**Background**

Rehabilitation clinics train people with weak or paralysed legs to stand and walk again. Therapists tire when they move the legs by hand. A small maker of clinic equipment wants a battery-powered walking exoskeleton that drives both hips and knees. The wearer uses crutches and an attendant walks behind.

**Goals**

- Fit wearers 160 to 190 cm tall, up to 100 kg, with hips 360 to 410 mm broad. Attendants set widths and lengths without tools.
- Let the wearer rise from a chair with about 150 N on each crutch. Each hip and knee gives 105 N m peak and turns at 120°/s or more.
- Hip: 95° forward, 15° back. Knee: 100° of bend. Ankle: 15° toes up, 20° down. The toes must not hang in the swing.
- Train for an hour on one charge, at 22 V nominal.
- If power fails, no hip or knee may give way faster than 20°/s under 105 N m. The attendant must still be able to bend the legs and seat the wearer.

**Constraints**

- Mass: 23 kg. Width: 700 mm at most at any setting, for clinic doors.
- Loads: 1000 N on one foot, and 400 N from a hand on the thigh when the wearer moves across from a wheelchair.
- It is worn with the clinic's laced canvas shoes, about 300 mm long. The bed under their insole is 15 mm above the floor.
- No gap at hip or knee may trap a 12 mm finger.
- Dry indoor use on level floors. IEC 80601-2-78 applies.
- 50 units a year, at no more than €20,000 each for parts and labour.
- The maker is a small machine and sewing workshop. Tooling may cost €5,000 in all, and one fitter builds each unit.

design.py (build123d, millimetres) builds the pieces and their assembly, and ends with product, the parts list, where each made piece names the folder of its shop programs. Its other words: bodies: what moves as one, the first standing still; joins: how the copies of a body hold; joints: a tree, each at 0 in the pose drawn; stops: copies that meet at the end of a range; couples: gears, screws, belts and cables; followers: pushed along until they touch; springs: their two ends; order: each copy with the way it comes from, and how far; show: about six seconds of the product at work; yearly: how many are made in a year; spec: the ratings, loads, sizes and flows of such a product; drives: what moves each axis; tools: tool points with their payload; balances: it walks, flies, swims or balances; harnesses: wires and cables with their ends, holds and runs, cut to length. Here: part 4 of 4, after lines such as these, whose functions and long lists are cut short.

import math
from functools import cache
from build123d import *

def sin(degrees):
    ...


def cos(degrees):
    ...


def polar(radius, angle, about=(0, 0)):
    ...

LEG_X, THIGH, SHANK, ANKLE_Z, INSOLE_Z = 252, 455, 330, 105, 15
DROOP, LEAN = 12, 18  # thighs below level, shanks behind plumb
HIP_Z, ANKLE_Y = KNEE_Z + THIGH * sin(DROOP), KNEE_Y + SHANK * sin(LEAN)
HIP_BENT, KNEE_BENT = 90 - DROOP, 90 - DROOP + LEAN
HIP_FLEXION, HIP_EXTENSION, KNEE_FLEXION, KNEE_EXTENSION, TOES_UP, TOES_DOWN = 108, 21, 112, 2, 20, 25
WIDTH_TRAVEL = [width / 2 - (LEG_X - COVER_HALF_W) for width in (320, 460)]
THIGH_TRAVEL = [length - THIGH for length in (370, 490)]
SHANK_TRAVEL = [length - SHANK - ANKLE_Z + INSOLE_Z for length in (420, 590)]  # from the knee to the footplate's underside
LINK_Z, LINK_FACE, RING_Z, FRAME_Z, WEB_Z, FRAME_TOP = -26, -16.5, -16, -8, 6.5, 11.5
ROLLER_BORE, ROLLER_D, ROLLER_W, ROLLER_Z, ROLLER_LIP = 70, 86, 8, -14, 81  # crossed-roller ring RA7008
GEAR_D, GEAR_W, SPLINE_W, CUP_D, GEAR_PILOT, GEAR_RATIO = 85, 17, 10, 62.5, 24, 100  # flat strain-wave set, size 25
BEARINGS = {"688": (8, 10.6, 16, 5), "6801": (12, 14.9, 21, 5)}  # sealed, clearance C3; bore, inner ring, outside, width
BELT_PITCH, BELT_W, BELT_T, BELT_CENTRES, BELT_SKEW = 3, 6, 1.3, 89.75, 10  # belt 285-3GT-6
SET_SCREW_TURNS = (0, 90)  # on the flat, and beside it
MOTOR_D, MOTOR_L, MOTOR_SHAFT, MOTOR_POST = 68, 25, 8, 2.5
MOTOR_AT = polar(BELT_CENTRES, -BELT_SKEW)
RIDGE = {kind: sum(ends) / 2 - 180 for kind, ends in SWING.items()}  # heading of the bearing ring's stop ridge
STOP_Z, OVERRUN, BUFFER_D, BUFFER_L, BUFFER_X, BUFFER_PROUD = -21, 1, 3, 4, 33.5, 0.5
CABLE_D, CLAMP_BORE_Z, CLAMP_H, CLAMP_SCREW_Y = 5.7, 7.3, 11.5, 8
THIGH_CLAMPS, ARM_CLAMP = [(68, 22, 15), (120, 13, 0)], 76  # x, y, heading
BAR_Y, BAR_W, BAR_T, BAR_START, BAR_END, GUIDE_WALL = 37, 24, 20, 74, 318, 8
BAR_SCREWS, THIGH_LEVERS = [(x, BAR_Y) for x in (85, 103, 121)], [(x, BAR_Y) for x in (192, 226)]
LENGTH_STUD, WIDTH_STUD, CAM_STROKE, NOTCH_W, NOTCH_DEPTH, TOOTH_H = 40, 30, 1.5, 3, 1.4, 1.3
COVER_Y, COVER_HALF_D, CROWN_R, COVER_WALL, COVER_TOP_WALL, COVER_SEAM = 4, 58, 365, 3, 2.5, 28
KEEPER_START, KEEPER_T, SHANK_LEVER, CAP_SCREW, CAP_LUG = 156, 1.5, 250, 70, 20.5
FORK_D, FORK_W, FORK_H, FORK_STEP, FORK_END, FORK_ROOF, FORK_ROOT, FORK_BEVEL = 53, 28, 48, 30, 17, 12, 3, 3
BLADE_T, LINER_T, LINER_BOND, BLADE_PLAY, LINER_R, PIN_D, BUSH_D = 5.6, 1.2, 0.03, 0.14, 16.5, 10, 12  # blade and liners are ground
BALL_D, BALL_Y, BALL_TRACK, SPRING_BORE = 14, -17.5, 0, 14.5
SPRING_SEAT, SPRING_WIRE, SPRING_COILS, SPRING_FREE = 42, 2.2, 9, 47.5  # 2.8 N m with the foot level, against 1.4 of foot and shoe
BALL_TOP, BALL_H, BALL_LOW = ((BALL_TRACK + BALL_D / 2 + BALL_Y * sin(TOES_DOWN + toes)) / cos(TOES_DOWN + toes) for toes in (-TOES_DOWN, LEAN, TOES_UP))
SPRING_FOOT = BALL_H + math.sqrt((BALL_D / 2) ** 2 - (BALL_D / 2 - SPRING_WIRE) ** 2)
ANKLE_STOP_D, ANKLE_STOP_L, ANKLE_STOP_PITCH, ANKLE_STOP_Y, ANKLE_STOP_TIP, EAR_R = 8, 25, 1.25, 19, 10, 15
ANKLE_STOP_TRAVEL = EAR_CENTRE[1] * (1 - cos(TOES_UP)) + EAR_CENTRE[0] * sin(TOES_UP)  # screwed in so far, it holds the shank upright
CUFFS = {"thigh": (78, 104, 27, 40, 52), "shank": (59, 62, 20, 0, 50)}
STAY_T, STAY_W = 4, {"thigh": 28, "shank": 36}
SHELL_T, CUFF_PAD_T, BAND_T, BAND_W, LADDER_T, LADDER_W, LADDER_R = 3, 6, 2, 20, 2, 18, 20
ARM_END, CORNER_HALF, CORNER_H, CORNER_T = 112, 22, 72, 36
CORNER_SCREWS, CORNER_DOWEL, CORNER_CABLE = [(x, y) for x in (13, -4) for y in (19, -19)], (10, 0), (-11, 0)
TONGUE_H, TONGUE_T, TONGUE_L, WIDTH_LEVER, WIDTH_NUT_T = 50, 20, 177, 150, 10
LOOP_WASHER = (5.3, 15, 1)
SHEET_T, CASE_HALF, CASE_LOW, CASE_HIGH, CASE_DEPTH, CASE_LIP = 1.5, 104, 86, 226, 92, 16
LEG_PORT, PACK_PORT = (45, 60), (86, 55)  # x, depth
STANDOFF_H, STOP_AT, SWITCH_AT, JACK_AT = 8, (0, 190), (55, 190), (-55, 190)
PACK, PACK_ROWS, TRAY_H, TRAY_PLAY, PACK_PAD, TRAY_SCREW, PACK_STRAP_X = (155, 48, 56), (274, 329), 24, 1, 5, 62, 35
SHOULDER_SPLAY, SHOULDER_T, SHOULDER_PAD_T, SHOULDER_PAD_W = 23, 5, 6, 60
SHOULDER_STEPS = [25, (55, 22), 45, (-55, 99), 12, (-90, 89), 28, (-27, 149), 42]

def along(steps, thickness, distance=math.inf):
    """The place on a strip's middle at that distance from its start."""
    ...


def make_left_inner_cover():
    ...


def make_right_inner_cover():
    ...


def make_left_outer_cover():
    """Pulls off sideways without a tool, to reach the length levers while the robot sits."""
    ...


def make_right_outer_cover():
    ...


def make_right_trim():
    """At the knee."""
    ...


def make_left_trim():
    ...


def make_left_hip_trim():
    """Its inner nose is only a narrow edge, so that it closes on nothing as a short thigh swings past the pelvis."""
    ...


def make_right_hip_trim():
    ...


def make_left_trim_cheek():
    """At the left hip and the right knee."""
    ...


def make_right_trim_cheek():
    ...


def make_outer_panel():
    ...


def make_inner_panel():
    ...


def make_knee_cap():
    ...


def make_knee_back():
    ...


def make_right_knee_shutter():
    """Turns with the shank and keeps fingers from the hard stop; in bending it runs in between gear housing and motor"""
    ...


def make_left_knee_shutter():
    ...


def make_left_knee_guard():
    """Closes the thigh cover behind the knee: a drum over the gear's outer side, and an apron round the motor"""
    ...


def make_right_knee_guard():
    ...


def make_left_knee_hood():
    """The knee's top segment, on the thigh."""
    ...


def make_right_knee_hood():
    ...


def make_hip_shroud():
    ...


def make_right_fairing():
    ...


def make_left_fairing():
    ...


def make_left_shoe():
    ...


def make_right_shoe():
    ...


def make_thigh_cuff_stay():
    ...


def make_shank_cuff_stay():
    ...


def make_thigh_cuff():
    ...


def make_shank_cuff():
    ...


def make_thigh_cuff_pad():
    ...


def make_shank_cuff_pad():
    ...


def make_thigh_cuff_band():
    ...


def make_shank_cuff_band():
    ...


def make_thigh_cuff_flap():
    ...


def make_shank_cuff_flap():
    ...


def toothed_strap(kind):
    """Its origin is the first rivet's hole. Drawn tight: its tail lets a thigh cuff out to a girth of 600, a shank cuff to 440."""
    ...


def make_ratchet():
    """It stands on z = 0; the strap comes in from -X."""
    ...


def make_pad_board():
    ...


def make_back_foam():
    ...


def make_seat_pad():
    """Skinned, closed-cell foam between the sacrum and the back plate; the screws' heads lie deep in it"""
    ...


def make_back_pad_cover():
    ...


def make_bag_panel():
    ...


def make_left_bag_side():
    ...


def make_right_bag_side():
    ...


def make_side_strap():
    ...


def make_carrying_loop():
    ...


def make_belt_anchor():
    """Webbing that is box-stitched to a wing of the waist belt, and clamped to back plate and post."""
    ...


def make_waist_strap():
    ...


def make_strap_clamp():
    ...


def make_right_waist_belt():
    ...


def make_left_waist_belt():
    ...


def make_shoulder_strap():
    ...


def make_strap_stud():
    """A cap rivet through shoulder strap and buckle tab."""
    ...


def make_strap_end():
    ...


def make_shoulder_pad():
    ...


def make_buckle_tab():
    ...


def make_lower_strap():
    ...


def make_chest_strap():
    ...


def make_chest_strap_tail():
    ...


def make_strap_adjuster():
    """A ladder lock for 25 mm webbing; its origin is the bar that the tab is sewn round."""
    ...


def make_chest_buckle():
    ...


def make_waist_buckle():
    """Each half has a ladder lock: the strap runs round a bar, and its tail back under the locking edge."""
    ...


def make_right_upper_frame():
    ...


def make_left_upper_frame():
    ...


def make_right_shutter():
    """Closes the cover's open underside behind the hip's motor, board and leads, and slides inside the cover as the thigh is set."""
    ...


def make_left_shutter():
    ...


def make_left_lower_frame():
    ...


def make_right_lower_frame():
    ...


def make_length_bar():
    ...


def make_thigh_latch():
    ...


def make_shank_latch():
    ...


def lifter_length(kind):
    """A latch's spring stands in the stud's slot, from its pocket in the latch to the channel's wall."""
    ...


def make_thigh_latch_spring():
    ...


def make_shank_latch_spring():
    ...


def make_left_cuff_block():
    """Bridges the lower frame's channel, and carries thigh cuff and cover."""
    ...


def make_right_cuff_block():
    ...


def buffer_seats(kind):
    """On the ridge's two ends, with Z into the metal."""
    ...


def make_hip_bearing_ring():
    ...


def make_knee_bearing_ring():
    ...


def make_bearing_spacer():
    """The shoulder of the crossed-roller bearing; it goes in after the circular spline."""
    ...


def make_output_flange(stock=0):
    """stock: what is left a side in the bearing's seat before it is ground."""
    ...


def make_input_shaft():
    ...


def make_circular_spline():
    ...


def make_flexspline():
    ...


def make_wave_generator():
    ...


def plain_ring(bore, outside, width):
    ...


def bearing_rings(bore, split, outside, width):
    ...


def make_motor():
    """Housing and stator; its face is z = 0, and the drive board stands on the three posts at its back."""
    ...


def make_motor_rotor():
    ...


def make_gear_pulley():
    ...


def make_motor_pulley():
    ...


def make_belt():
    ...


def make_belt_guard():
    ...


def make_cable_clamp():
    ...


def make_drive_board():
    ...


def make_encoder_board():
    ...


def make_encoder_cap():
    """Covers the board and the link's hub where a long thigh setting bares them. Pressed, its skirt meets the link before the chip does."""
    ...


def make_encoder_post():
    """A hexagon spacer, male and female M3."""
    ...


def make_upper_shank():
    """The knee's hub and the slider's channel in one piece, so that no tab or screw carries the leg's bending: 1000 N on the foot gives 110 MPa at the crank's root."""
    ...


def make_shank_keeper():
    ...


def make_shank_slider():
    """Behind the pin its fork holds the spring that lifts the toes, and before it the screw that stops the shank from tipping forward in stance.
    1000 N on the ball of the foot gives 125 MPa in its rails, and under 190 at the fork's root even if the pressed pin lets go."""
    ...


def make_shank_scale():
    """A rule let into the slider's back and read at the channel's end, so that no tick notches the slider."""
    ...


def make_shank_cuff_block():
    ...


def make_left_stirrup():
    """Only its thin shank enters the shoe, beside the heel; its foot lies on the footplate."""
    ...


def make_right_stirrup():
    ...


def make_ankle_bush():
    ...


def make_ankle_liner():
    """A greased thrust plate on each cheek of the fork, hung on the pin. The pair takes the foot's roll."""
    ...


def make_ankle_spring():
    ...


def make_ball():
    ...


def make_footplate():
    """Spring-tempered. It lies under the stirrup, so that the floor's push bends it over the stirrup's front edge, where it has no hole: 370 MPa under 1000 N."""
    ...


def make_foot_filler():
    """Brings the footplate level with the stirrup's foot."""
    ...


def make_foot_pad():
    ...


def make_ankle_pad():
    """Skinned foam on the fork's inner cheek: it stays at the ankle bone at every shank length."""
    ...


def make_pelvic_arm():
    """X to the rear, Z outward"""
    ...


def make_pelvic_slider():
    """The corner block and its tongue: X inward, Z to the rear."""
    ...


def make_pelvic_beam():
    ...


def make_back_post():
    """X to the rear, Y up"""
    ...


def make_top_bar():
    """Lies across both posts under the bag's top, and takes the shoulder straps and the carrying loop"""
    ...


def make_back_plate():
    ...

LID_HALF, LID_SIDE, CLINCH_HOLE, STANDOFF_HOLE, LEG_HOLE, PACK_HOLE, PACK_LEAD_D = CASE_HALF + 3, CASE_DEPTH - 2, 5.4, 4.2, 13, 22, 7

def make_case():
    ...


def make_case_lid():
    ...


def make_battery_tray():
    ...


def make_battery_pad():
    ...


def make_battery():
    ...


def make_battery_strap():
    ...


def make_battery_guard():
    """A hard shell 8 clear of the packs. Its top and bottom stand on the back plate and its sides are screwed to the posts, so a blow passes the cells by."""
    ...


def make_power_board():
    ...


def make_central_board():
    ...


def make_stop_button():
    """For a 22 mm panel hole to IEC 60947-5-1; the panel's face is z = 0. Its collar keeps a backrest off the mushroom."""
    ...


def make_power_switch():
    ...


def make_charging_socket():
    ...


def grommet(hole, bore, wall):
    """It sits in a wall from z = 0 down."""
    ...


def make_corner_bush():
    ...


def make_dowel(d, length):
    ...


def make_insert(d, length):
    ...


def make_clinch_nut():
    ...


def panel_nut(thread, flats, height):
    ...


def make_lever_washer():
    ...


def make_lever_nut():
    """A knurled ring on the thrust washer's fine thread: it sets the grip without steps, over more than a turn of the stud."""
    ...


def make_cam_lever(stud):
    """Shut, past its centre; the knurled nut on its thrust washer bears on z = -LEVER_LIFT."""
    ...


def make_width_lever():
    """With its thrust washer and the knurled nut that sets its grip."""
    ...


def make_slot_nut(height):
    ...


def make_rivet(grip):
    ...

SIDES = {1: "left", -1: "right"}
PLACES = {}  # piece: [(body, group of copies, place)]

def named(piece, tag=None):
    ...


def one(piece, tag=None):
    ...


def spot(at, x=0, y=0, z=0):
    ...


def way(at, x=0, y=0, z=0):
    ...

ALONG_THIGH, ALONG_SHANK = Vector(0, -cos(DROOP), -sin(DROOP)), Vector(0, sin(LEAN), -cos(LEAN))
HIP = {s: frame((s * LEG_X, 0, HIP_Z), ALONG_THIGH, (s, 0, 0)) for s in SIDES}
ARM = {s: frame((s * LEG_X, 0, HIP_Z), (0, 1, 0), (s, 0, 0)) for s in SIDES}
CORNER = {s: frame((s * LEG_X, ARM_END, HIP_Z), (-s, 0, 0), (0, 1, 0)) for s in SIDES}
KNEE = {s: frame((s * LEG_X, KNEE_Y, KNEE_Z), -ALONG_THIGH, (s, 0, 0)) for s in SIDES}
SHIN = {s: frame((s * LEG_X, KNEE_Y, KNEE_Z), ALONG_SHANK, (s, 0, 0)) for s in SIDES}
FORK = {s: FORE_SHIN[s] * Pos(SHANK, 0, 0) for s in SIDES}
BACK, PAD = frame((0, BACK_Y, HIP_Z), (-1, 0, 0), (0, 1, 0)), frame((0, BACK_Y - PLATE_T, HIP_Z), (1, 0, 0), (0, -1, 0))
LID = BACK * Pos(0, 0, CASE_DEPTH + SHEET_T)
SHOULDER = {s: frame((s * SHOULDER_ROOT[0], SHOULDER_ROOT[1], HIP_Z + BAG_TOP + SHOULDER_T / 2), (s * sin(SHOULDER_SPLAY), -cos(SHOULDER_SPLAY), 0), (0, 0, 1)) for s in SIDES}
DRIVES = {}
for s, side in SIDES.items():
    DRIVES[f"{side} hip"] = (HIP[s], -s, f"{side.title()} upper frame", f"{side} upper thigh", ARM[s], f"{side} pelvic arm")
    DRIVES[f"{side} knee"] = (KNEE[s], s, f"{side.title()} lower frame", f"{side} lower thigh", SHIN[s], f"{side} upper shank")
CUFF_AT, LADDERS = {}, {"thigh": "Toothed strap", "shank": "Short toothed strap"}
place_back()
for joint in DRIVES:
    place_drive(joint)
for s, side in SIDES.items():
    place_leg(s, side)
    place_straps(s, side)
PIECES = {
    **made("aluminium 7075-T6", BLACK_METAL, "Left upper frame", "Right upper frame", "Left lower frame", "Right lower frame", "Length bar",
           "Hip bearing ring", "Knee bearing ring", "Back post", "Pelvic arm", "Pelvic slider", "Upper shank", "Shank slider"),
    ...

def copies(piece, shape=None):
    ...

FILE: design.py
# ================================================================ joins, joints and order of assembly
def joins_list():
    joins = []

    def join(first, second, how, tag=None, other=None):
        a, b = named(first, tag), named(second, other or tag)
        joins.extend([x, b[k] if len(a) == len(b) else b[0], how] for k, x in enumerate(a))

    for joint, (_, _, housing, *_) in DRIVES.items():
        link, holder = ("Pelvic arm", "Hip bearing ring") if "hip" in joint else ("Upper shank", "Knee bearing ring")
        for first, second in (("Main bearing inner", "Input shaft"), ("Nose bearing inner", "Input shaft"), ("Roller inner ring", "Output flange"),
                              ("Ring dowel", housing), ("Link dowel", "Output flange")):
            join(first, second, "press", joint)
        join("Main bearing outer", housing, "glue", joint)
        join("Stop buffer", holder, "glue", joint)
        join("Encoder magnet", link, "glue", joint, joint.split()[0])
    for side in SIDES.values():
        hand = side.title()
        for trim, cheek in ((f"{hand} trim", "Left trim cheek"), (f"{hand} hip trim", "Right trim cheek")):
            join(trim, f"{hand} inner cover", "glue", side)
            join(cheek, f"{hand} outer cover", "glue", side)
        # The inserts are melted in, and lower straps and waist straps are rove through their ladder locks
        for first, second, how in (("Corner dowel", "Pelvic arm", "press"), ("Corner bush", "Pelvic slider", "press"), ("Ankle pin", "Shank slider", "press"),
                                   ("Ankle bush", f"{hand} stirrup", "press"), ("Ankle liner", "Shank slider", "glue"), ("Foot filler", "Footplate", "glue"),
                                   ("Foot pad", "Foot filler", "glue"), ("Ankle pad", "Shank slider", "glue"), ("Shank scale", "Shank slider", "glue"),
                                   (f"{hand} outer cover", f"{hand} inner cover", "snap"), ("Belt anchor", f"{hand} waist belt", "sew"), ("Waist strap", f"{hand} waist belt", "sew"),
                                   ("Outer panel", f"{hand} outer cover", "glue"), ("Inner panel", f"{hand} inner cover", "glue"),
                                   ("Cap insert", "Knee cap", "press"),
                                   ("Shoulder pad", "Shoulder strap", "glue"), ("Buckle tab", "Shoulder strap", "sew"), ("Strap adjuster", "Buckle tab", "sew"), ("Chest strap", "Shoulder strap", "sew"),
                                   ("Lower strap", "Strap adjuster", "tie"), ("Lower strap", f"{hand} waist belt", "sew"), ("Side strap", f"{hand} bag side", "sew")):
            join(first, second, how, side)
        for first, second in ((f"{hand} bag side", "Bag panel"), ("Chest strap", "Chest buckle")):
            join(first, second, "sew", side, "back")
        join("Waist strap", "Waist buckle", "tie", side, "back")
        for kind in CUFFS:  # the pads sit on self-adhesive hook-and-loop tape and peel off the screws
            for piece in ("pad", "band"):
                join(f"{kind.title()} cuff {piece}", f"{kind.title()} cuff", "glue" if piece == "pad" else "sew", f"{side} {kind} cuff")
            join(f"{kind.title()} cuff flap", f"{kind.title()} cuff pad", "glue", f"{side} {kind} cuff")
    # Shoulder straps, waist belt and carrying loop are screwed to the frame; bag and pad cover carry no load.
    # The bag closes by sewn-on hook-and-loop tape and folds up for packs, fuses and boards; the battery straps close likewise
    for first, second, how in (("Standoff", "Case", "press"), ("Clinch nut", "Case", "press"), ("Leg grommet", "Case", "snap"), ("Pack grommet", "Case", "snap"),
                               ("Power switch", "Case lid", "snap"), ("Battery pad", "Battery tray", "glue"), ("Battery strap", "Battery", "tie"),
                               ("Battery strap", "Back plate", "tie"), ("Back foam", "Pad board", "glue"), ("Back pad cover", "Back foam", "glue"), ("Seat pad", "Back plate", "glue"),
                               ("Bag panel", "Back pad cover", "sew"), ("Strap end", "Chest strap tail", "clamp")):
        join(first, second, how)
    join("Chest strap tail", "Chest strap", "sew", "back", "right")
    return joins

def leg_joints(s, side):
    """Positive is wider, longer, flexed, toes up."""
    def joint(name, kind, carrier, body, at, axis, **more):
        return {"name": f"{side} {name}", "type": kind, "on": carrier if carrier == "back" else f"{side} {carrier}", "moves": f"{side} {body}", "at": spot(at), "axis": list(axis), **more}

    raised = {f"{side} knee": -KNEE_BENT}
    return [joint("thigh latch", "slide", "lower thigh", "thigh latch", KNEE[s] * Pos(THIGH_LEVERS[1][0], s * BAR_Y, WEB_Z), (-s, 0, 0), range=[0, CAM_STROKE],
                  holds_by=[one("Thigh lever", side), one("Thigh lever washer", side)]),
            joint("shank latch", "slide", "upper shank", "shank latch", SHIN[s] * Pos(SHANK_LEVER, 0, 0), way(FORK[s], y=1), range=[0, CAM_STROKE],
                  holds_by=[one("Shank lever", side), one("Shank lever washer", side)]),
            joint("hip width", "slide", "back", "pelvic arm", CORNER[s] * Pos(LEG_X - WIDTH_LEVER, 0, CORNER_T - TONGUE_T / 2), (s, 0, 0), range=WIDTH_TRAVEL,
                  holds_by=[one("Pelvic slider", side), "Pelvic beam-1"]),
            joint("hip", "hinge", "pelvic arm", "upper thigh", HIP[s], (-1, 0, 0), range=[-HIP_EXTENSION - HIP_BENT, HIP_FLEXION - HIP_BENT]),
            joint("thigh length", "slide", "upper thigh", "lower thigh", KNEE[s] * Pos(THIGH_LEVERS[0][0], s * BAR_Y, WEB_Z - BAR_T / 2), ALONG_THIGH, range=THIGH_TRAVEL,
                  holds_by=[one("Thigh latch", side), one("Length bar", side)], after={**raised, f"{side} thigh latch": CAM_STROKE}),
            joint("knee", "hinge", "lower thigh", "upper shank", KNEE[s], (1, 0, 0), range=[-KNEE_EXTENSION - KNEE_BENT, KNEE_FLEXION - KNEE_BENT]),
            joint("shank length", "slide", "upper shank", "lower shank", SHIN[s] * Pos(SHANK_LEVER, 0, 0), ALONG_SHANK, range=SHANK_TRAVEL,
                  holds_by=[one("Shank latch", side), one("Shank slider", side)], after={**raised, f"{side} shank latch": CAM_STROKE}),
            joint("ankle", "hinge", "lower shank", "foot", FORK[s], (-1, 0, 0), range=[-TOES_DOWN - LEAN, TOES_UP - LEAN],
                  holds_by=[one("Ankle ball", side), f"{side.title()} stirrup-1"], after=raised),
            joint("ankle ball", "slide", "lower shank", "ankle ball", FORK[s] * Pos(-BALL_H, BALL_Y, 0), ALONG_SHANK, range=[BALL_H - BALL_TOP, BALL_H - BALL_LOW]),
            # Drawn right out. A hex key reaches it from above once the shank is lengthened; for a wearer without calf muscles it is set to 5 to 10 degrees.
            joint("ankle stop", "screw", "lower shank", "ankle stop", FORK[s] * Pos(-FORK_STEP, ANKLE_STOP_Y, 0), ALONG_SHANK, pitch=ANKLE_STOP_PITCH,
                  range=[0, 360 * ANKLE_STOP_TRAVEL / ANKLE_STOP_PITCH], after={**raised, f"{side} ankle": -LEAN})]


def drive_joints(joint):
    at, hand, _, body, *_ = DRIVES[joint]
    return [{"name": f"{joint} {part}", "type": "hinge", "on": body, "moves": f"{joint} {part}", "at": spot(at, x, hand * y), "axis": [1, 0, 0]}
            for part, (x, y) in (("input", (0, 0)), ("rotor", MOTOR_AT))]


def drive_couples(joint):
    return [{"follows": f"{joint} input", "drive": joint, "ratio": -GEAR_RATIO, "between": [one("Wave generator", joint), one("Flexspline", joint)], "unit": True},
            {"follows": f"{joint} rotor", "drive": f"{joint} input", "between": [one("Motor pulley", joint), one("Gear pulley", joint)], "belt": one("Belt", joint)}]


def leg_stops(side):
    ends = [("hip width", at, one("Width lever", side), one("Pelvic slider", side)) for at in WIDTH_TRAVEL]
    ends += [("thigh length", at, lever, one("Length bar", side)) for at, lever in zip(THIGH_TRAVEL, reversed(named("Thigh lever", side)))]
    ends += [("shank length", at, one(piece, side), one("Shank slider", side)) for at, piece in zip(SHANK_TRAVEL, ("Shank lever", "Shank latch"))]
    ends += [("thigh latch", 0, one("Thigh latch", side), one("Length bar", side)), ("thigh latch", CAM_STROKE, one("Thigh latch", side), f"{side.title()} cuff block-1"),
             ("shank latch", 0, one("Shank latch", side), one("Shank slider", side)), ("shank latch", CAM_STROKE, one("Shank latch", side), one("Upper shank", side))]
    ends += [("ankle", at - LEAN, f"{side.title()} stirrup-1", one(piece, side)) for at, piece in ((-TOES_DOWN, "Shank slider"), (TOES_UP, "Ankle stop screw"))]
    return [{"joint": f"{side} {joint}", "at": at, "between": [a, b]} for joint, at, a, b in ends]


def leg_springs(s, side):
    springs = [{"copy": one("Ankle spring", side), "from": [f"{side} lower shank", spot(FORK[s], -SPRING_SEAT, BALL_Y)],
                "to": [f"{side} ankle ball", spot(FORK[s], -SPRING_FOOT, BALL_Y)]}]
    for kind, carrier in (("Thigh", "lower thigh"), ("Shank", "upper shank")):
        body, _, at = next(copy for copy in PLACES[f"{kind} latch spring"] if copy[1] == side)
        springs.append({"copy": one(f"{kind} latch spring", side), "from": [body, spot(at)], "to": [f"{side} {carrier}", spot(at, z=lifter_length(kind))]})
    return springs


def put(names, direction=None, travel=45):
    return {"put": names, **({"from": list(direction), "travel": travel} if direction else {})}


def lead(names, *moves):
    """A way in with turns: (direction, length) for each move, from the piece's place outward."""
    return {"put": names, "path": [[round(c * length, 3) for c in direction] for direction, length in moves]}


def group(name, steps, direction, travel=45):
    return [{"group": name, "steps": steps}, put([f"@{name}"], direction, travel)]


def encoder_steps(joint):
    return [put(named(piece, joint), way(DRIVES[joint][0], z=-1)) for piece in ("Encoder board", "Encoder cap", "Encoder screw")]


def drive_steps(joint):
    at, hand, housing, _, out, _ = DRIVES[joint]
    outside, inside, (side, kind) = way(at, z=1), way(at, z=-1), joint.split()
    buffer_ways = [way(at * Rot(0, 0, hand * RIDGE[kind]) * seat, z=-1) for seat in buffer_seats(kind)]
    n = lambda *pieces: [copy for piece in pieces for copy in named(piece, joint)]
    guard, link, rear = [], [put(named("Pelvic arm", side), inside)], way(out, y=hand)
    if kind == "knee":
        shank = [put(named("Upper shank", side)), put(named(f"{side.title()} knee shutter"), rear), put(named("Knee shutter screw", side), rear)]
        guard = [put(named(f"{side.title()} knee guard"), outside, 60), put(named("Knee guard screw", side), outside)]
        link = group(f"{side} upper shank", shank, inside, 60)
    return [put(n(housing)), put(n("Circular spline"), inside), put(n("Spline screw"), outside),
            *group(f"{joint} input shaft", [put(n("Input shaft")), put(n("Wave generator"), outside), put(n("Wave screw"), outside),
                                            put(n("Main bearing inner", "Main bearing outer"), outside), put(n("Nose bearing inner", "Nose bearing outer"), inside)], inside),
            put(n("Bearing spacer"), inside),
            *group(f"{joint} output", [put(n("Output flange")), put(n("Link dowel"), inside),
                                       put(n("Roller inner ring", "Roller outer ring"), inside), put(n("Flexspline"), outside), put(n("Cup screw"), outside)], inside),
            put(n("Ring dowel"), inside), put(n(f"{kind.title()} bearing ring"), inside), put(n("Ring screw"), outside),
            *(put([buffer], outward, 8) for buffer, outward in zip(n("Stop buffer"), buffer_ways)),
            put(n("Motor", "Motor rotor"), inside), put(n("Motor screw"), outside), put(n("Gear pulley", "Motor pulley"), outside),
            *(put([screw], way(at * Rot(0, 0, skew + turn), y=1), 20) for piece, skew in (("Gear set screw", -hand * BELT_SKEW), ("Motor set screw", 0))
              for screw, turn in zip(n(piece), SET_SCREW_TURNS)),
            *guard, {"put": n("Belt"), "in_place": "wound"},  # it goes on with the motor's pulley, and is tensioned by the motor's slots
            put(n("Belt guard"), outside), put(n("Guard screw"), outside),
            put(n("Encoder post"), inside), put(n("Drive board"), inside), put(n("Drive board screw"), inside),
            *link, put(n("Link screw", "Encoder magnet"), inside),
            *(encoder_steps(joint) if kind == "knee" else [])]


def cuff_order(kind, side):
    tag, shell = f"{side} {kind} cuff", f"{kind.title()} cuff"
    at, n = CUFF_AT[tag], lambda piece: named(piece, tag)
    inward, forward, rearward = way(at, z=1), way(at, x=-1), way(at, x=1)
    return [*group(tag, [put(n(shell)), put(n(f"{shell} stay"), way(at, sin(67.5), 0, -cos(67.5))), put(n("Stay rivet"), forward, 15),
                         {"put": n(f"{shell} band"), "in_place": "wound"}, put(n("Ratchet"), forward), put(n("Ratchet screw"), rearward, 15),
                         {"put": n(LADDERS[kind]), "in_place": "threaded"}, put(n("Strap rivet"), inward, 15)], inward, 15),
            lead(n(f"{shell} screw"), (inward, 25), (ALONG_THIGH if kind == "thigh" else ALONG_SHANK, 90)),
            {"put": n(f"{shell} pad"), "in_place": "wound"}, {"put": n(f"{shell} flap"), "in_place": "wound"}]


def leg_steps(s, side):
    hand, outside, inside = side.title(), (s, 0, 0), (-s, 0, 0)
    n = lambda *pieces: [copy for piece in pieces for copy in named(piece, side)]
    front, rear, down = way(FORK[s], y=1), way(FORK[s], y=-1), tuple(ALONG_SHANK)
    foot = [put(n(f"{hand} stirrup")), put(n("Ankle bush"), (1, 0, 0)), put(n("Footplate"), (0, 0, -1)), put(n("Foot screw"), (0, 0, -1)),
            put(n("Foot filler"), inside, 60), lead(n("Foot pad"), ((0, 0, 1), 5), (inside, 60))]
    ankle = [put(n("Shank slider")), put(n("Shank scale"), rear), put(n("Ankle stop screw"), -ALONG_SHANK), put(n("Ankle liner"), down),
             put(n("Ankle spring"), down, 65), put(n("Ankle ball"), down), *group(f"{side} stirrup", foot, down),
             put(n("Ankle pin"), outside), *group(f"{side} shank latch", [put(n("Shank latch")), put(n("Shank latch spring"), rear)], front)]
    knee = [*drive_steps(f"{side} knee"), put(n("Shank keeper"), outside), put(n("Keeper screw"), outside),
            lead(n("Knee back"), (rear, 12), (down, 40), (rear, 30)), put(n("Knee back screw"), rear),
            *group(f"{side} knee cap", [put(n("Knee cap")), put(n("Cap insert"), rear)], front, 90), put(n("Cap screw"), rear),
            put(n(f"{hand} knee hood"), way(KNEE[s], y=s)), put(n("Hood screw"), outside),
            put(n(f"{hand} fairing"), down, 220), put(n("Fairing screw"), rear), *group(f"{side} ankle", ankle, down, 300),
            put(n("Ankle pad"), inside, 20), lead(n("Shank lever washer", "Shank lever nut"), (down, -35), (rear, 30)), put(n("Shank lever"), rear)]
    return [*drive_steps(f"{side} hip"), put(n("Length bar"), inside), put(n("Bar screw", "Cable clamp"), outside), put(n("Clamp screw"), outside),
            put(n("Corner dowel"), (0, 1, 0)), put(n("Pelvic slider"), (0, 1, 0)), put(n("Corner screw", "Corner bush"), (0, 1, 0), 50),
            *group(f"{side} knee and shank", knee, ALONG_THIGH, 110),
            *group(f"{side} thigh latch", [put(n("Thigh latch")), put(n("Thigh latch spring"), outside)], inside), put(n("Thigh lever", "Thigh lever washer", "Thigh lever nut"), outside),
            put(n(f"{hand} cuff block"), inside), put(n("Block screw"), outside)]


def cover_steps(s, side):
    hand, outside, inside, under = side.title(), (s, 0, 0), (-s, 0, 0), way(KNEE[s], y=-s)
    n = lambda piece: named(piece, side)
    trims = lambda *pieces: [put(n(piece), ALONG_THIGH * -end, 110) for piece, end in zip(pieces, (1, -1))]
    return [put(n(f"{hand} shutter"), under), put(n("Shutter screw"), outside), put(n("Hip shroud"), (0, 0, 1), 110), put(n("Shroud screw"), (0, 0, 1)),
            *encoder_steps(f"{side} hip"),
            *group(f"{side} inner cover", [put(n(f"{hand} inner cover")), *trims(f"{hand} hip trim", f"{hand} trim"), put(n("Inner panel"), inside)], inside, 90),
            put(n("Cover screw"), inside), put(n("Underside screw"), under),
            *group(f"{side} outer cover", [put(n(f"{hand} outer cover")), *trims(f"{hand} trim cheek", f"{SIDES[-s].title()} trim cheek"), put(n("Outer panel"), outside)], outside),
            *cuff_order("thigh", side), put(n("Shank cuff block"), inside), *cuff_order("shank", side),
            {"put": n(f"{hand} shoe"), "in_place": "tied"}]  # laced over footplate and foot; without a wearer it only hangs on the plate


def assembly_order():
    n = lambda *pieces: [copy for piece in pieces for copy in named(piece)]
    front, rear, above, below = (0, -1, 0), (0, 1, 0), (0, 0, 1), (0, 0, -1)
    case = [put(n("Case")), put(n("Standoff", "Clinch nut"), front, 15), put(n("Leg grommet"), below), put(n("Pack grommet"), above)]
    lid = [put(n("Case lid")), put(n("Stop button", "Power switch", "Charging socket"), rear), put(n("Stop button nut", "Socket nut"), front)]
    return [put(n("Pelvic beam")), put(n("Back post"), rear), put(n("Post screw"), rear), put(n("Back plate"), front), put(n("Beam screw", "Plate screw"), front),
            put(n("Top bar"), above), put(n("Top bar screw"), above),
            *group("case", case, rear), put(n("Case screw"), rear), put(n("Power board", "Central board"), rear, 100), put(n("Board screw"), rear),
            put(n("Battery tray"), rear), put(n("Tray screw"), rear), put(n("Battery pad"), rear), put(n("Battery"), rear),
            {"put": n("Battery strap"), "in_place": "threaded"}, put(n("Pad board"), front), put(n("Pad screw"), front),
            *(step for s, side in SIDES.items() for step in group(f"{side} leg", leg_steps(s, side), (s, 0, 0), 110)),
            put(n("Width nut"), front), put(n("Width lever"), rear), *group("lid", lid, rear, 100), put(n("Lid screw"), rear),
            put(n("Battery guard"), rear, 100), put(n("Battery guard screw")[:2], (-1, 0, 0)), put(n("Battery guard screw")[2:], (1, 0, 0)),
            *(step for s, side in SIDES.items() for step in cover_steps(s, side)),
            *(step for s, side in SIDES.items() for step in group(f"{side} belt", [put(named(f"{side.title()} waist belt")), put(named("Belt anchor", side), (s, 0, 0))], front, 30)),
            put(n("Strap clamp")[::2], front, 20), put(n("Anchor screw"), front, 30), put(n("Seat pad"), front, 20),
            lead(n("Back foam"), (front, 10), (above, 110)), lead(n("Back pad cover"), (front, 32), (above, 110)), put(n("Bag panel"), rear, 130),
            *(put(named(piece, side), (s, 0, 0), 20) for s, side in SIDES.items() for piece in (f"{side.title()} bag side", "Side strap")),
            *group("waist buckle", [put(n("Waist buckle")), {"put": n("Waist strap"), "in_place": "threaded"}], front, 15), put(n("Shoulder strap", "Carrying loop"), above),
            put(n("Strap clamp")[1::2] + n("Loop washer"), above, 20), put(n("Shoulder screw", "Loop screw"), above, 30),
            put(n("Shoulder pad"), below, 20),
            *(step for s, side in SIDES.items() for step in group(f"{side} adjuster", [put(named("Strap adjuster", side)), {"put": named("Buckle tab", side), "in_place": "threaded"}],
                                                                  way(SHOULDER[s] * along(SHOULDER_STEPS, SHOULDER_T), z=1), 20)),
            *(put(named("Strap stud", side), way(SHOULDER[s] * along(SHOULDER_STEPS, SHOULDER_T), z=1), 15) for s, side in SIDES.items()),
            {"put": n("Lower strap"), "in_place": "threaded"},
            put(n("Chest strap"), rear, 20), put(n("Chest buckle"), front), put(n("Chest strap tail"), rear, 10), put(n("Strap end"), below, 15)]


def pose(left_hip, left_knee, right_hip, right_knee, ankle=0):
    """Joint values from the angles of flexion."""
    return {"left hip": left_hip - HIP_BENT, "left knee": left_knee - KNEE_BENT, "left ankle": ankle - LEAN,
            "right hip": right_hip - HIP_BENT, "right knee": right_knee - KNEE_BENT, "right ankle": ankle - LEAN}


# ================================================================ wiring
# Rails:  packs   2 x 22 V 6.2 Ah, each through a 20 A fuse and an ideal diode on the power board; charged at 25.2 V, 2 A through a 3 A fuse
#         legs    22 V, 15 A a leg without end (15 A fuse, three wires and pins a pole), through two contactors in series, the second after a precharge
#                 through a relay of its own; all three coils hang behind power switch, stop button and enable.
#                 Rising takes 14 A a leg, and the controller allows a leg 18 A for 2 s
#         logic   5 V 1 A from the power board to the central board; each drive board makes its own 12 V 0.1 A and 3.3 V 0.3 A
# Each of the four motors: its drive board's bridge, J3, motor lead; its thermistor: J4; its encoder: on the drive board, over the shaft's magnet
# Each joint encoder: J5, encoder lead. Hip boards: leg trunk from J3 and J4 of the power board; knee boards: thigh link from the hip board
# Stop button: J6, power switch: J5, charging socket: J7 of the power board. What the motors give back in braking goes into its resistors above 26.4 V (420 W).
# Their branch has two switches in series, each with its own comparator, and a thermal fuse.
# Stop line: PERMIT comes from behind the stop button and runs in trunk and thigh link to a gate on each drive board; without it the bridge is off.
# Braking without power: three transistors on each drive board short the motor's phases unless both its controller and PERMIT release them.
POWER = "Power board-1"


def socket(board, reference, **more):
    return {"board": board, "ref": reference, **more}


def harness(name, after, first, second, run, wires, **more):
    """Pin n of its first end goes to pin n of its second; wires: (net, size and colour, amps), or None for a pin left out."""
    return {"name": name, "after": after, "ends": {"a": first, "b": second}, "runs": [run],
            "wires": [[wire[0], f"a.{pin}", f"b.{pin}", *wire[1:]] for pin, wire in enumerate(wires, 1) if wire], **more}


def drive_leads(joint):
    at, hand, *_ = DRIVES[joint]
    motor, board, title, after = at * Pos(MOTOR_AT[0], hand * MOTOR_AT[1], 0), one("Drive board", joint), joint.capitalize(), one("Drive board screw", joint)
    outlet = lambda y, pitch: {"on": one("Motor", joint), "by": "lead", "at": spot(motor, MOTOR_D / 2 + 1, y, WEB_Z - 8), "out": way(at, x=1), "row": way(at, y=-1), "pitch": pitch}
    return [harness(f"{title} motor lead", after, socket(board, "J3"), outlet(3, 2.5), ["a", 65, spot(motor, 68, 1, -13), "b"],
                    [(phase, f"AWG18 silicone {colour}", 9) for phase, colour in zip("UVW", ("red", "yellow", "blue"))]),
            harness(f"{title} thermistor lead", after, socket(board, "J4"), outlet(-6, 1), ["a", 50, spot(motor, 56, -10, -13), "b"],
                    [("NTC", "AWG28 PTFE white", 0.01), ("GND", "AWG28 PTFE black", 0.01)]),
            harness(f"{title} encoder lead", one("Encoder screw", joint), socket(board, "J5"), socket(one("Encoder board", joint), "J1"), {"via": ["a", 31, "b"], "cover": "twisted"},
                    [(net, f"AWG28 PTFE {colour}", 0.02) for net, colour in (("+3V3", "red"), ("GND", "black"), ("SCL", "yellow"), ("SDA", "white"))])]


def leg_harnesses(s, side):
    hip, arm, corner, port = lambda x, y, z: spot(HIP[s], x, -s * y, z), ARM[s], CORNER[s], BACK * Pos(-s * LEG_PORT[0], CASE_LOW, LEG_PORT[1])
    hip_board, knee_board = (one("Drive board", f"{side} {joint}") for joint in ("hip", "knee"))
    front, rear = ("J1", "J2")[::s]  # on the hip board; the knee board lies the other way round
    bore, clamps = FRAME_TOP + CLAMP_BORE_Z, named("Cable clamp", side)
    supply = lambda net: [(net, "AWG20 PTFE red", 5)] * 3 + [None, ("PERMIT", "AWG28 PTFE yellow", 0.01)] + [("GND", "AWG20 PTFE black", 5)] * 3
    bus = [{"kind": "2x0.08 screened twisted-pair robot cable", "d": 2.4, "from": "a", "to": "b", "cores": [["CANH", "4", "4", "white", 0.05], ["CANL", "9", "9", "blue", 0.05]]}]
    holds = {"case": {"by": one("Leg grommet", side), "at": spot(port), "along": way(port, y=-1)},
             "corner": {"by": one("Corner bush", side), "at": spot(corner, *CORNER_CABLE, CORNER_T - 3), "along": way(corner, z=-1)},
             "arm": {"by": clamps[0], "at": spot(arm, ARM_CLAMP, 0, bore), "along": way(arm, x=-1)},
             **{name: {"by": clamp, "at": hip(x, y, bore), "along": way(HIP[s], cos(heading), -s * sin(heading))}
                for name, clamp, (x, y, heading) in zip(("hip", "thigh"), clamps[1:], THIGH_CLAMPS)}}
    trunk = ["a", 54, "case", 296, spot(BACK, -s * 90, 10, 64), spot(BACK, -s * 212, 0, 64), "corner", 75, "arm", 162, hip(0, 0, 25.5), "hip", 55, "thigh", 85, hip(160, 10, 1), "b"]
    turns = [hip(178 + (THIGH - 356) * k / 8, *polar(25, 213 - 43.75 * k, (-18, 0))) for k in range(9)]  # one coil takes up the thigh's setting
    return [harness(f"{side.title()} leg trunk", one("Width lever", side), socket(POWER, "J3" if s > 0 else "J4", fitted_in_place=True), socket(hip_board, front),
                    {"via": trunk, "cover": "braid"}, supply(f"VM_{side.upper()}>VM"), holds=holds, cables=bus),
            harness(f"{side.title()} thigh link", one("Block screw", side), socket(hip_board, rear), socket(knee_board, front),
                    {"via": ["a", 250, *turns, "b"], "cover": "braid"}, supply("VM"), cables=bus)]


def case_harnesses():
    packs = [harness(f"Battery lead {k + 1}", "Battery strap-1", socket(POWER, f"J{k + 1}"),
                     {"on": f"Battery-{k + 1}", "by": "lead", "at": spot(BACK, x * PACK[0] / 2, y, 48), "out": way(BACK, x), "row": way(BACK, z=1), "pitch": 4},
                     ["a", 100, "case", length, spot(BACK, x * 100, y - 18, 52), "b"],
                     [("GND", "AWG14 silicone black", 16), (net, "AWG14 silicone red", 16)],
                     holds={"case": {"by": f"Pack grommet-{k + 1}", "at": spot(BACK, x * PACK_PORT[0], CASE_HIGH, PACK_PORT[1]), "along": way(BACK, y=1)}})
             for k, (x, y, net, length) in enumerate(zip((-1, 1), PACK_ROWS, ("PACK_LEFT", "PACK_RIGHT"), (64, 120)))]

    def panel(piece, reference, by, at, depth, wires):
        pins = {str(pin): spot(LID, at[0] + x, at[1], -depth) for pin, x in ((1, -3.2), (len(wires), 3.2))}
        return harness(f"{piece} lead", "Width lever-1", socket(POWER, reference), {"on": f"{piece}-1", "by": by, "at": spot(LID, *at, -depth), "out": way(LID, z=-1), "pins": pins},
                       {"via": ["a", 130, "b"], "cover": "twisted"}, wires)

    signals = zip(("+5V", "GND", "CANH", "CANL", "ENABLE", "PACK_SENSE", "STOP_SENSE", "CHARGE_SENSE"), ("red", "black", "white", "blue", "orange", "yellow", "grey", "violet"))
    return [*packs, harness("Central link", "Board screw-1", socket(POWER, "J8"), socket("Central board-1", "J1"), {"via": ["a", 70, "b"], "cover": "twisted"},
                            [(net, f"AWG24 {colour}", 0.3) for net, colour in signals]),
            panel("Power switch", "J5", "spade 4.8", SWITCH_AT, 14, [("CONTROL", "AWG22 red", 0.5), ("ON", "AWG22 orange", 0.5)]),
            panel("Stop button", "J6", "ferrule", STOP_AT, 28, [("ON", "AWG22 orange", 0.1), None, ("COIL", "AWG22 yellow", 0.1)]),
            panel("Charging socket", "J7", "solder", JACK_AT, 13, [("CHARGER", "AWG22 red", 2), None, None, ("GND", "AWG22 black", 2)])]


def harnesses():
    return [*case_harnesses(), *(h for s, side in SIDES.items() for h in leg_harnesses(s, side)), *(h for joint in DRIVES for h in drive_leads(joint))]


if __name__ == "__main__":
    roller = bearing_rings(ROLLER_BORE, (ROLLER_BORE + ROLLER_D) / 2, ROLLER_D, ROLLER_W)
    main_bearing, nose_bearing = bearing_rings(*BEARINGS["6801"]), bearing_rings(*BEARINGS["688"])
    assembly = Compound(children=[
        *copies("Pelvic beam", make_pelvic_beam()),  # Pelvic beam
        *copies("Back plate", make_back_plate()),  # Back plate
        *copies("Beam screw"),  # Beam screw
        *copies("Back post", make_back_post()),  # Back post
        *copies("Post screw"),  # Post screw
        *copies("Plate screw"),  # Plate screw
        *copies("Top bar", make_top_bar()),  # Top bar
        *copies("Top bar screw"),  # Top bar screw
        *copies("Seat pad", make_seat_pad()),  # Seat pad
        *copies("Pad board", make_pad_board()),  # Pad board
        *copies("Pad screw"),  # Pad screw
        *copies("Back foam", make_back_foam()),  # Back foam
        *copies("Back pad cover", make_back_pad_cover()),  # Back pad cover
        *copies("Case", make_case()),  # Case
        *copies("Case screw"),  # Case screw
        *copies("Standoff", plain_ring(3, STANDOFF_HOLE, STANDOFF_H)),  # Standoff
        *copies("Clinch nut", make_clinch_nut()),  # Clinch nut
        *copies("Pack grommet", grommet(PACK_HOLE, PACK_LEAD_D, SHEET_T)),  # Pack grommet
        *copies("Power board", make_power_board()),  # Power board
        *copies("Central board", make_central_board()),  # Central board
        *copies("Board screw"),  # Board screw
        *copies("Case lid", make_case_lid()),  # Case lid
        *copies("Lid screw"),  # Lid screw
        *copies("Stop button", make_stop_button()),  # Stop button
        *copies("Stop button nut", panel_nut(22, 27, 5)),  # Stop button nut
        *copies("Power switch", make_power_switch()),  # Power switch
        *copies("Charging socket", make_charging_socket()),  # Charging socket
        *copies("Socket nut", panel_nut(8, 13, 4)),  # Socket nut
        *copies("Battery tray", make_battery_tray()),  # Battery tray
        *copies("Tray screw"),  # Tray screw
        *copies("Battery pad", make_battery_pad()),  # Battery pad
        *copies("Battery", make_battery()),  # Battery
        *copies("Battery strap", make_battery_strap()),  # Battery strap
        *copies("Battery guard", make_battery_guard()),  # Battery guard
        *copies("Battery guard screw"),  # Battery guard screw
        *copies("Bag panel", make_bag_panel()),  # Bag panel
        *copies("Carrying loop", make_carrying_loop()),  # Carrying loop
        *copies("Loop washer", plain_ring(*LOOP_WASHER)),  # Loop washer
        *copies("Loop screw"),  # Loop screw
        *copies("Chest buckle", make_chest_buckle()),  # Chest buckle
        *copies("Chest strap tail", make_chest_strap_tail()),  # Chest strap tail
        *copies("Strap end", make_strap_end()),  # Strap end
        *copies("Waist buckle", make_waist_buckle()),  # Waist buckle
        *copies("Waist strap", make_waist_strap()),  # Waist strap
        *copies("Belt anchor", make_belt_anchor()),  # Belt anchor
        *copies("Strap clamp", make_strap_clamp()),  # Strap clamp
        *copies("Anchor screw"),  # Anchor screw
        *copies("Shoulder screw"),  # Shoulder screw
        *copies("Left upper frame", make_left_upper_frame()),  # Left upper frame
        *copies("Circular spline", make_circular_spline()),  # Circular spline
        *copies("Hip bearing ring", make_hip_bearing_ring()),  # Hip bearing ring
        *copies("Bearing spacer", make_bearing_spacer()),  # Bearing spacer
        *copies("Belt guard", make_belt_guard()),  # Belt guard
        *copies("Roller outer ring", roller[1]),  # Roller outer ring
        *copies("Main bearing outer", main_bearing[1]),  # Main bearing outer
        *copies("Spline screw"),  # Spline screw
        *copies("Ring screw"),  # Ring screw
        *copies("Ring dowel", make_dowel(4, 12)),  # Ring dowel
        *copies("Stop buffer", plain_ring(0, BUFFER_D, BUFFER_L)),  # Stop buffer
        *copies("Motor", make_motor()),  # Motor
        *copies("Motor screw"),  # Motor screw
        *copies("Belt", make_belt()),  # Belt
        *copies("Guard screw"),  # Guard screw
        *copies("Drive board", make_drive_board()),  # Drive board
        *copies("Drive board screw"),  # Drive board screw
        *copies("Encoder post", make_encoder_post()),  # Encoder post
        *copies("Encoder board", make_encoder_board()),  # Encoder board
        *copies("Encoder cap", make_encoder_cap()),  # Encoder cap
        *copies("Encoder screw"),  # Encoder screw
        *copies("Output flange", make_output_flange()),  # Output flange
        *copies("Flexspline", make_flexspline()),  # Flexspline
        *copies("Cup screw"),  # Cup screw
        *copies("Roller inner ring", roller[0]),  # Roller inner ring
        *copies("Nose bearing outer", nose_bearing[1]),  # Nose bearing outer
        *copies("Link screw"),  # Link screw
        *copies("Link dowel", make_dowel(4, 12)),  # Link dowel
        *copies("Encoder magnet", plain_ring(0, 6, 3)),  # Encoder magnet
        *copies("Input shaft", make_input_shaft()),  # Input shaft
        *copies("Wave generator", make_wave_generator()),  # Wave generator
        *copies("Wave screw"),  # Wave screw
        *copies("Gear pulley", make_gear_pulley()),  # Gear pulley
        *copies("Main bearing inner", main_bearing[0]),  # Main bearing inner
        *copies("Nose bearing inner", nose_bearing[0]),  # Nose bearing inner
        *copies("Gear set screw"),  # Gear set screw
        *copies("Motor rotor", make_motor_rotor()),  # Motor rotor
        *copies("Motor pulley", make_motor_pulley()),  # Motor pulley
        *copies("Motor set screw"),  # Motor set screw
        *copies("Left lower frame", make_left_lower_frame()),  # Left lower frame
        *copies("Knee bearing ring", make_knee_bearing_ring()),  # Knee bearing ring
        *copies("Right upper frame", make_right_upper_frame()),  # Right upper frame
        *copies("Right lower frame", make_right_lower_frame()),  # Right lower frame
        *copies("Pelvic arm", make_pelvic_arm()),  # Pelvic arm
        *copies("Pelvic slider", make_pelvic_slider()),  # Pelvic slider
        *copies("Corner screw"),  # Corner screw
        *copies("Corner dowel", make_dowel(6, 16)),  # Corner dowel
        *copies("Corner bush", make_corner_bush()),  # Corner bush
        *copies("Hip shroud", make_hip_shroud()),  # Hip shroud
        *copies("Shroud screw"),  # Shroud screw
        *copies("Length bar", make_length_bar()),  # Length bar
        *copies("Bar screw"),  # Bar screw
        *copies("Left shutter", make_left_shutter()),  # Left shutter
        *copies("Right shutter", make_right_shutter()),  # Right shutter
        *copies("Shutter screw"),  # Shutter screw
        *copies("Thigh lever washer", make_lever_washer()),  # Thigh lever washer
        *copies("Thigh lever nut", make_lever_nut()),  # Thigh lever nut
        *copies("Left cuff block", make_left_cuff_block()),  # Left cuff block
        *copies("Block screw"),  # Block screw
        *copies("Left knee hood", make_left_knee_hood()),  # Left knee hood
        *copies("Hood screw"),  # Hood screw
        *copies("Left inner cover", make_left_inner_cover()),  # Left inner cover
        *copies("Left outer cover", make_left_outer_cover()),  # Left outer cover
        *copies("Outer panel", make_outer_panel()),  # Outer panel
        *copies("Inner panel", make_inner_panel()),  # Inner panel
        *copies("Left trim", make_left_trim()),  # Left trim
        *copies("Left trim cheek", make_left_trim_cheek()),  # Left trim cheek
        *copies("Right trim", make_right_trim()),  # Right trim
        *copies("Right trim cheek", make_right_trim_cheek()),  # Right trim cheek
        *copies("Left hip trim", make_left_hip_trim()),  # Left hip trim
        *copies("Right hip trim", make_right_hip_trim()),  # Right hip trim
        *copies("Cover screw"),  # Cover screw
        *copies("Underside screw"),  # Underside screw
        *copies("Thigh latch", make_thigh_latch()),  # Thigh latch
        *copies("Thigh latch spring", make_thigh_latch_spring()),  # Thigh latch spring
        *copies("Thigh lever", make_cam_lever(LENGTH_STUD)),  # Thigh lever
        *copies("Shank latch", make_shank_latch()),  # Shank latch
        *copies("Shank latch spring", make_shank_latch_spring()),  # Shank latch spring
        *copies("Shank lever", make_cam_lever(LENGTH_STUD)),  # Shank lever
        *copies("Upper shank", make_upper_shank()),  # Upper shank
        *copies("Left knee shutter", make_left_knee_shutter()),  # Left knee shutter
        *copies("Right knee shutter", make_right_knee_shutter()),  # Right knee shutter
        *copies("Knee shutter screw"),  # Knee shutter screw
        *copies("Left knee guard", make_left_knee_guard()),  # Left knee guard
        *copies("Right knee guard", make_right_knee_guard()),  # Right knee guard
        *copies("Knee guard screw"),  # Knee guard screw
        *copies("Shank keeper", make_shank_keeper()),  # Shank keeper
        *copies("Keeper screw"),  # Keeper screw
        *copies("Shank lever washer", make_lever_washer()),  # Shank lever washer
        *copies("Shank lever nut", make_lever_nut()),  # Shank lever nut
        *copies("Knee cap", make_knee_cap()),  # Knee cap
        *copies("Knee back", make_knee_back()),  # Knee back
        *copies("Knee back screw"),  # Knee back screw
        *copies("Cap insert", make_insert(3, 4)),  # Cap insert
        *copies("Cap screw"),  # Cap screw
        *copies("Left fairing", make_left_fairing()),  # Left fairing
        *copies("Fairing screw"),  # Fairing screw
        *copies("Shank cuff block", make_shank_cuff_block()),  # Shank cuff block

        *copies("Shank slider", make_shank_slider()),  # Shank slider
        *copies("Shank scale", make_shank_scale()),  # Shank scale
        *copies("Ankle pad", make_ankle_pad()),  # Ankle pad
        *copies("Ankle stop screw"),  # Ankle stop screw
        *copies("Ankle pin", make_dowel(PIN_D, FORK_W)),  # Ankle pin
        *copies("Ankle spring", make_ankle_spring()),  # Ankle spring
        *copies("Ankle ball", make_ball()),  # Ankle ball
        *copies("Left stirrup", make_left_stirrup()),  # Left stirrup
        *copies("Ankle bush", make_ankle_bush()),  # Ankle bush
        *copies("Ankle liner", make_ankle_liner()),  # Ankle liner
        *copies("Footplate", make_footplate()),  # Footplate
        *copies("Foot screw"),  # Foot screw
        *copies("Foot filler", make_foot_filler()),  # Foot filler
        *copies("Foot pad", make_foot_pad()),  # Foot pad
        *copies("Left shoe", make_left_shoe()),  # Left shoe
        *copies("Cable clamp", make_cable_clamp()),  # Cable clamp
        *copies("Clamp screw"),  # Clamp screw
        *copies("Leg grommet", grommet(LEG_HOLE, CABLE_D, SHEET_T)),  # Leg grommet
        *copies("Width lever", make_width_lever()),  # Width lever
        *copies("Width nut", make_slot_nut(WIDTH_NUT_T)),  # Width nut
        *copies("Thigh cuff", make_thigh_cuff()),  # Thigh cuff
        *copies("Thigh cuff pad", make_thigh_cuff_pad()),  # Thigh cuff pad
        *copies("Thigh cuff flap", make_thigh_cuff_flap()),  # Thigh cuff flap
        *copies("Thigh cuff band", make_thigh_cuff_band()),  # Thigh cuff band
        *copies("Thigh cuff stay", make_thigh_cuff_stay()),  # Thigh cuff stay
        *copies("Thigh cuff screw"),  # Thigh cuff screw
        *copies("Toothed strap", toothed_strap("thigh")),  # Toothed strap
        *copies("Short toothed strap", toothed_strap("shank")),  # Short toothed strap
        *copies("Strap rivet", make_rivet(STAY_T + SHELL_T + LADDER_T)),  # Strap rivet
        *copies("Ratchet", make_ratchet()),  # Ratchet
        *copies("Ratchet screw"),  # Ratchet screw
        *copies("Stay rivet", make_rivet(STAY_T + SHELL_T)),  # Stay rivet
        *copies("Shank cuff", make_shank_cuff()),  # Shank cuff
        *copies("Shank cuff pad", make_shank_cuff_pad()),  # Shank cuff pad
        *copies("Shank cuff flap", make_shank_cuff_flap()),  # Shank cuff flap
        *copies("Shank cuff band", make_shank_cuff_band()),  # Shank cuff band
        *copies("Shank cuff stay", make_shank_cuff_stay()),  # Shank cuff stay
        *copies("Shank cuff screw"),  # Shank cuff screw
        *copies("Shoulder strap", make_shoulder_strap()),  # Shoulder strap
        *copies("Shoulder pad", make_shoulder_pad()),  # Shoulder pad
        *copies("Buckle tab", make_buckle_tab()),  # Buckle tab
        *copies("Strap stud", make_strap_stud()),  # Strap stud
        *copies("Strap adjuster", make_strap_adjuster()),  # Strap adjuster
        *copies("Lower strap", make_lower_strap()),  # Lower strap
        *copies("Chest strap", make_chest_strap()),  # Chest strap
        *copies("Left waist belt", make_left_waist_belt()),  # Left waist belt
        *copies("Left bag side", make_left_bag_side()),  # Left bag side
        *copies("Side strap", make_side_strap()),  # Side strap
        *copies("Right cuff block", make_right_cuff_block()),  # Right cuff block
        *copies("Right knee hood", make_right_knee_hood()),  # Right knee hood
        *copies("Right inner cover", make_right_inner_cover()),  # Right inner cover
        *copies("Right outer cover", make_right_outer_cover()),  # Right outer cover
        *copies("Right fairing", make_right_fairing()),  # Right fairing
        *copies("Right stirrup", make_right_stirrup()),  # Right stirrup
        *copies("Right shoe", make_right_shoe()),  # Right shoe
        *copies("Right waist belt", make_right_waist_belt()),  # Right waist belt
        *copies("Right bag side", make_right_bag_side()),  # Right bag side
    ])

product = {
    "name": "ExoAtlet I walking exoskeleton",
    "yearly": 50,
    "pieces": PIECES,
    "bodies": {body: [f"{piece}-{k}" for piece, places in PLACES.items() for k, (own, _, _) in enumerate(places, 1) if own == body]
               for body in dict.fromkeys(body for places in PLACES.values() for body, _, _ in places)},
    "joins": joins_list(),
    "joints": [*(joint for s, side in SIDES.items() for joint in leg_joints(s, side)), *(hinge for joint in DRIVES for hinge in drive_joints(joint))],
    "stops": [stop for side in SIDES.values() for stop in leg_stops(side)],
    "couples": [couple for joint in DRIVES for couple in drive_couples(joint)],
    "followers": [{"joint": f"{side} ankle ball", "between": [one("Ankle ball", side), f"{side.title()} stirrup-1"], "toward": 1} for side in SIDES.values()],
    "springs": [spring for s, side in SIDES.items() for spring in leg_springs(s, side)],
    # 150:1 at 70%: 52 N m without end, held to the gear's 47, and 105 N m peak; 3750 rpm on 22 V.
    # No friction brake, since the attendant must be able to seat the wearer. Stopped or without power, each drive board shorts its motor's
    # windings (0.056 N m/A, 0.2 ohm): a joint then gives way at 12 degrees a second under 105 N m, and at 7 under 60.
    "drives": [{"joint": joint, "by": [one("Motor", joint), one("Motor rotor", joint)], "rated": 47, "peak": 105, "speed": 150, "brake": False} for joint in DRIVES],
    # The wearer stands on the footplates and is moved by cuffs and belt. A wearer of 100 kg rises with the trunk leaned 30 degrees and 150 N on
    # each crutch, which leaves each knee 102 of 157 N m. The wearer's whole mass is stated at the pelvis
    "tools": [{"on": "Pelvic beam-1", "at": [0, 0, HIP_Z], "payload_kg": 100}],
    "balances": True,
    "harnesses": harnesses(),
    "order": assembly_order(),
    "show": [{"move": pose(0, 0, 0, 0), "seconds": 1.5},
             {"move": pose(35, 60, -5, 5), "seconds": 0.7}, {"move": pose(22, 4, -15, 8), "seconds": 0.6},
             {"move": pose(-5, 5, 35, 60), "seconds": 0.8}, {"move": pose(-15, 8, 22, 4), "seconds": 0.6},
             {"move": pose(0, 0, 0, 0), "seconds": 0.6}, {"move": pose(HIP_BENT, KNEE_BENT, HIP_BENT, KNEE_BENT, LEAN), "seconds": 1.2}],
    # The wearer's 100 kg on one foot, a hand on the thigh when moving across, and the drives' peak torque
    "spec": {"grams": 23000, "volts": 22,
             "loads": [{"on": "Footplate-1", "newtons": 1000}, {"on": "Left inner cover-1", "newtons": 400, "at": spot(KNEE[1], THIGH / 2, COVER_Y + COVER_HALF_D)},
                       *({"joint": joint, "newton_metres": 105} for joint in DRIVES)]},
}
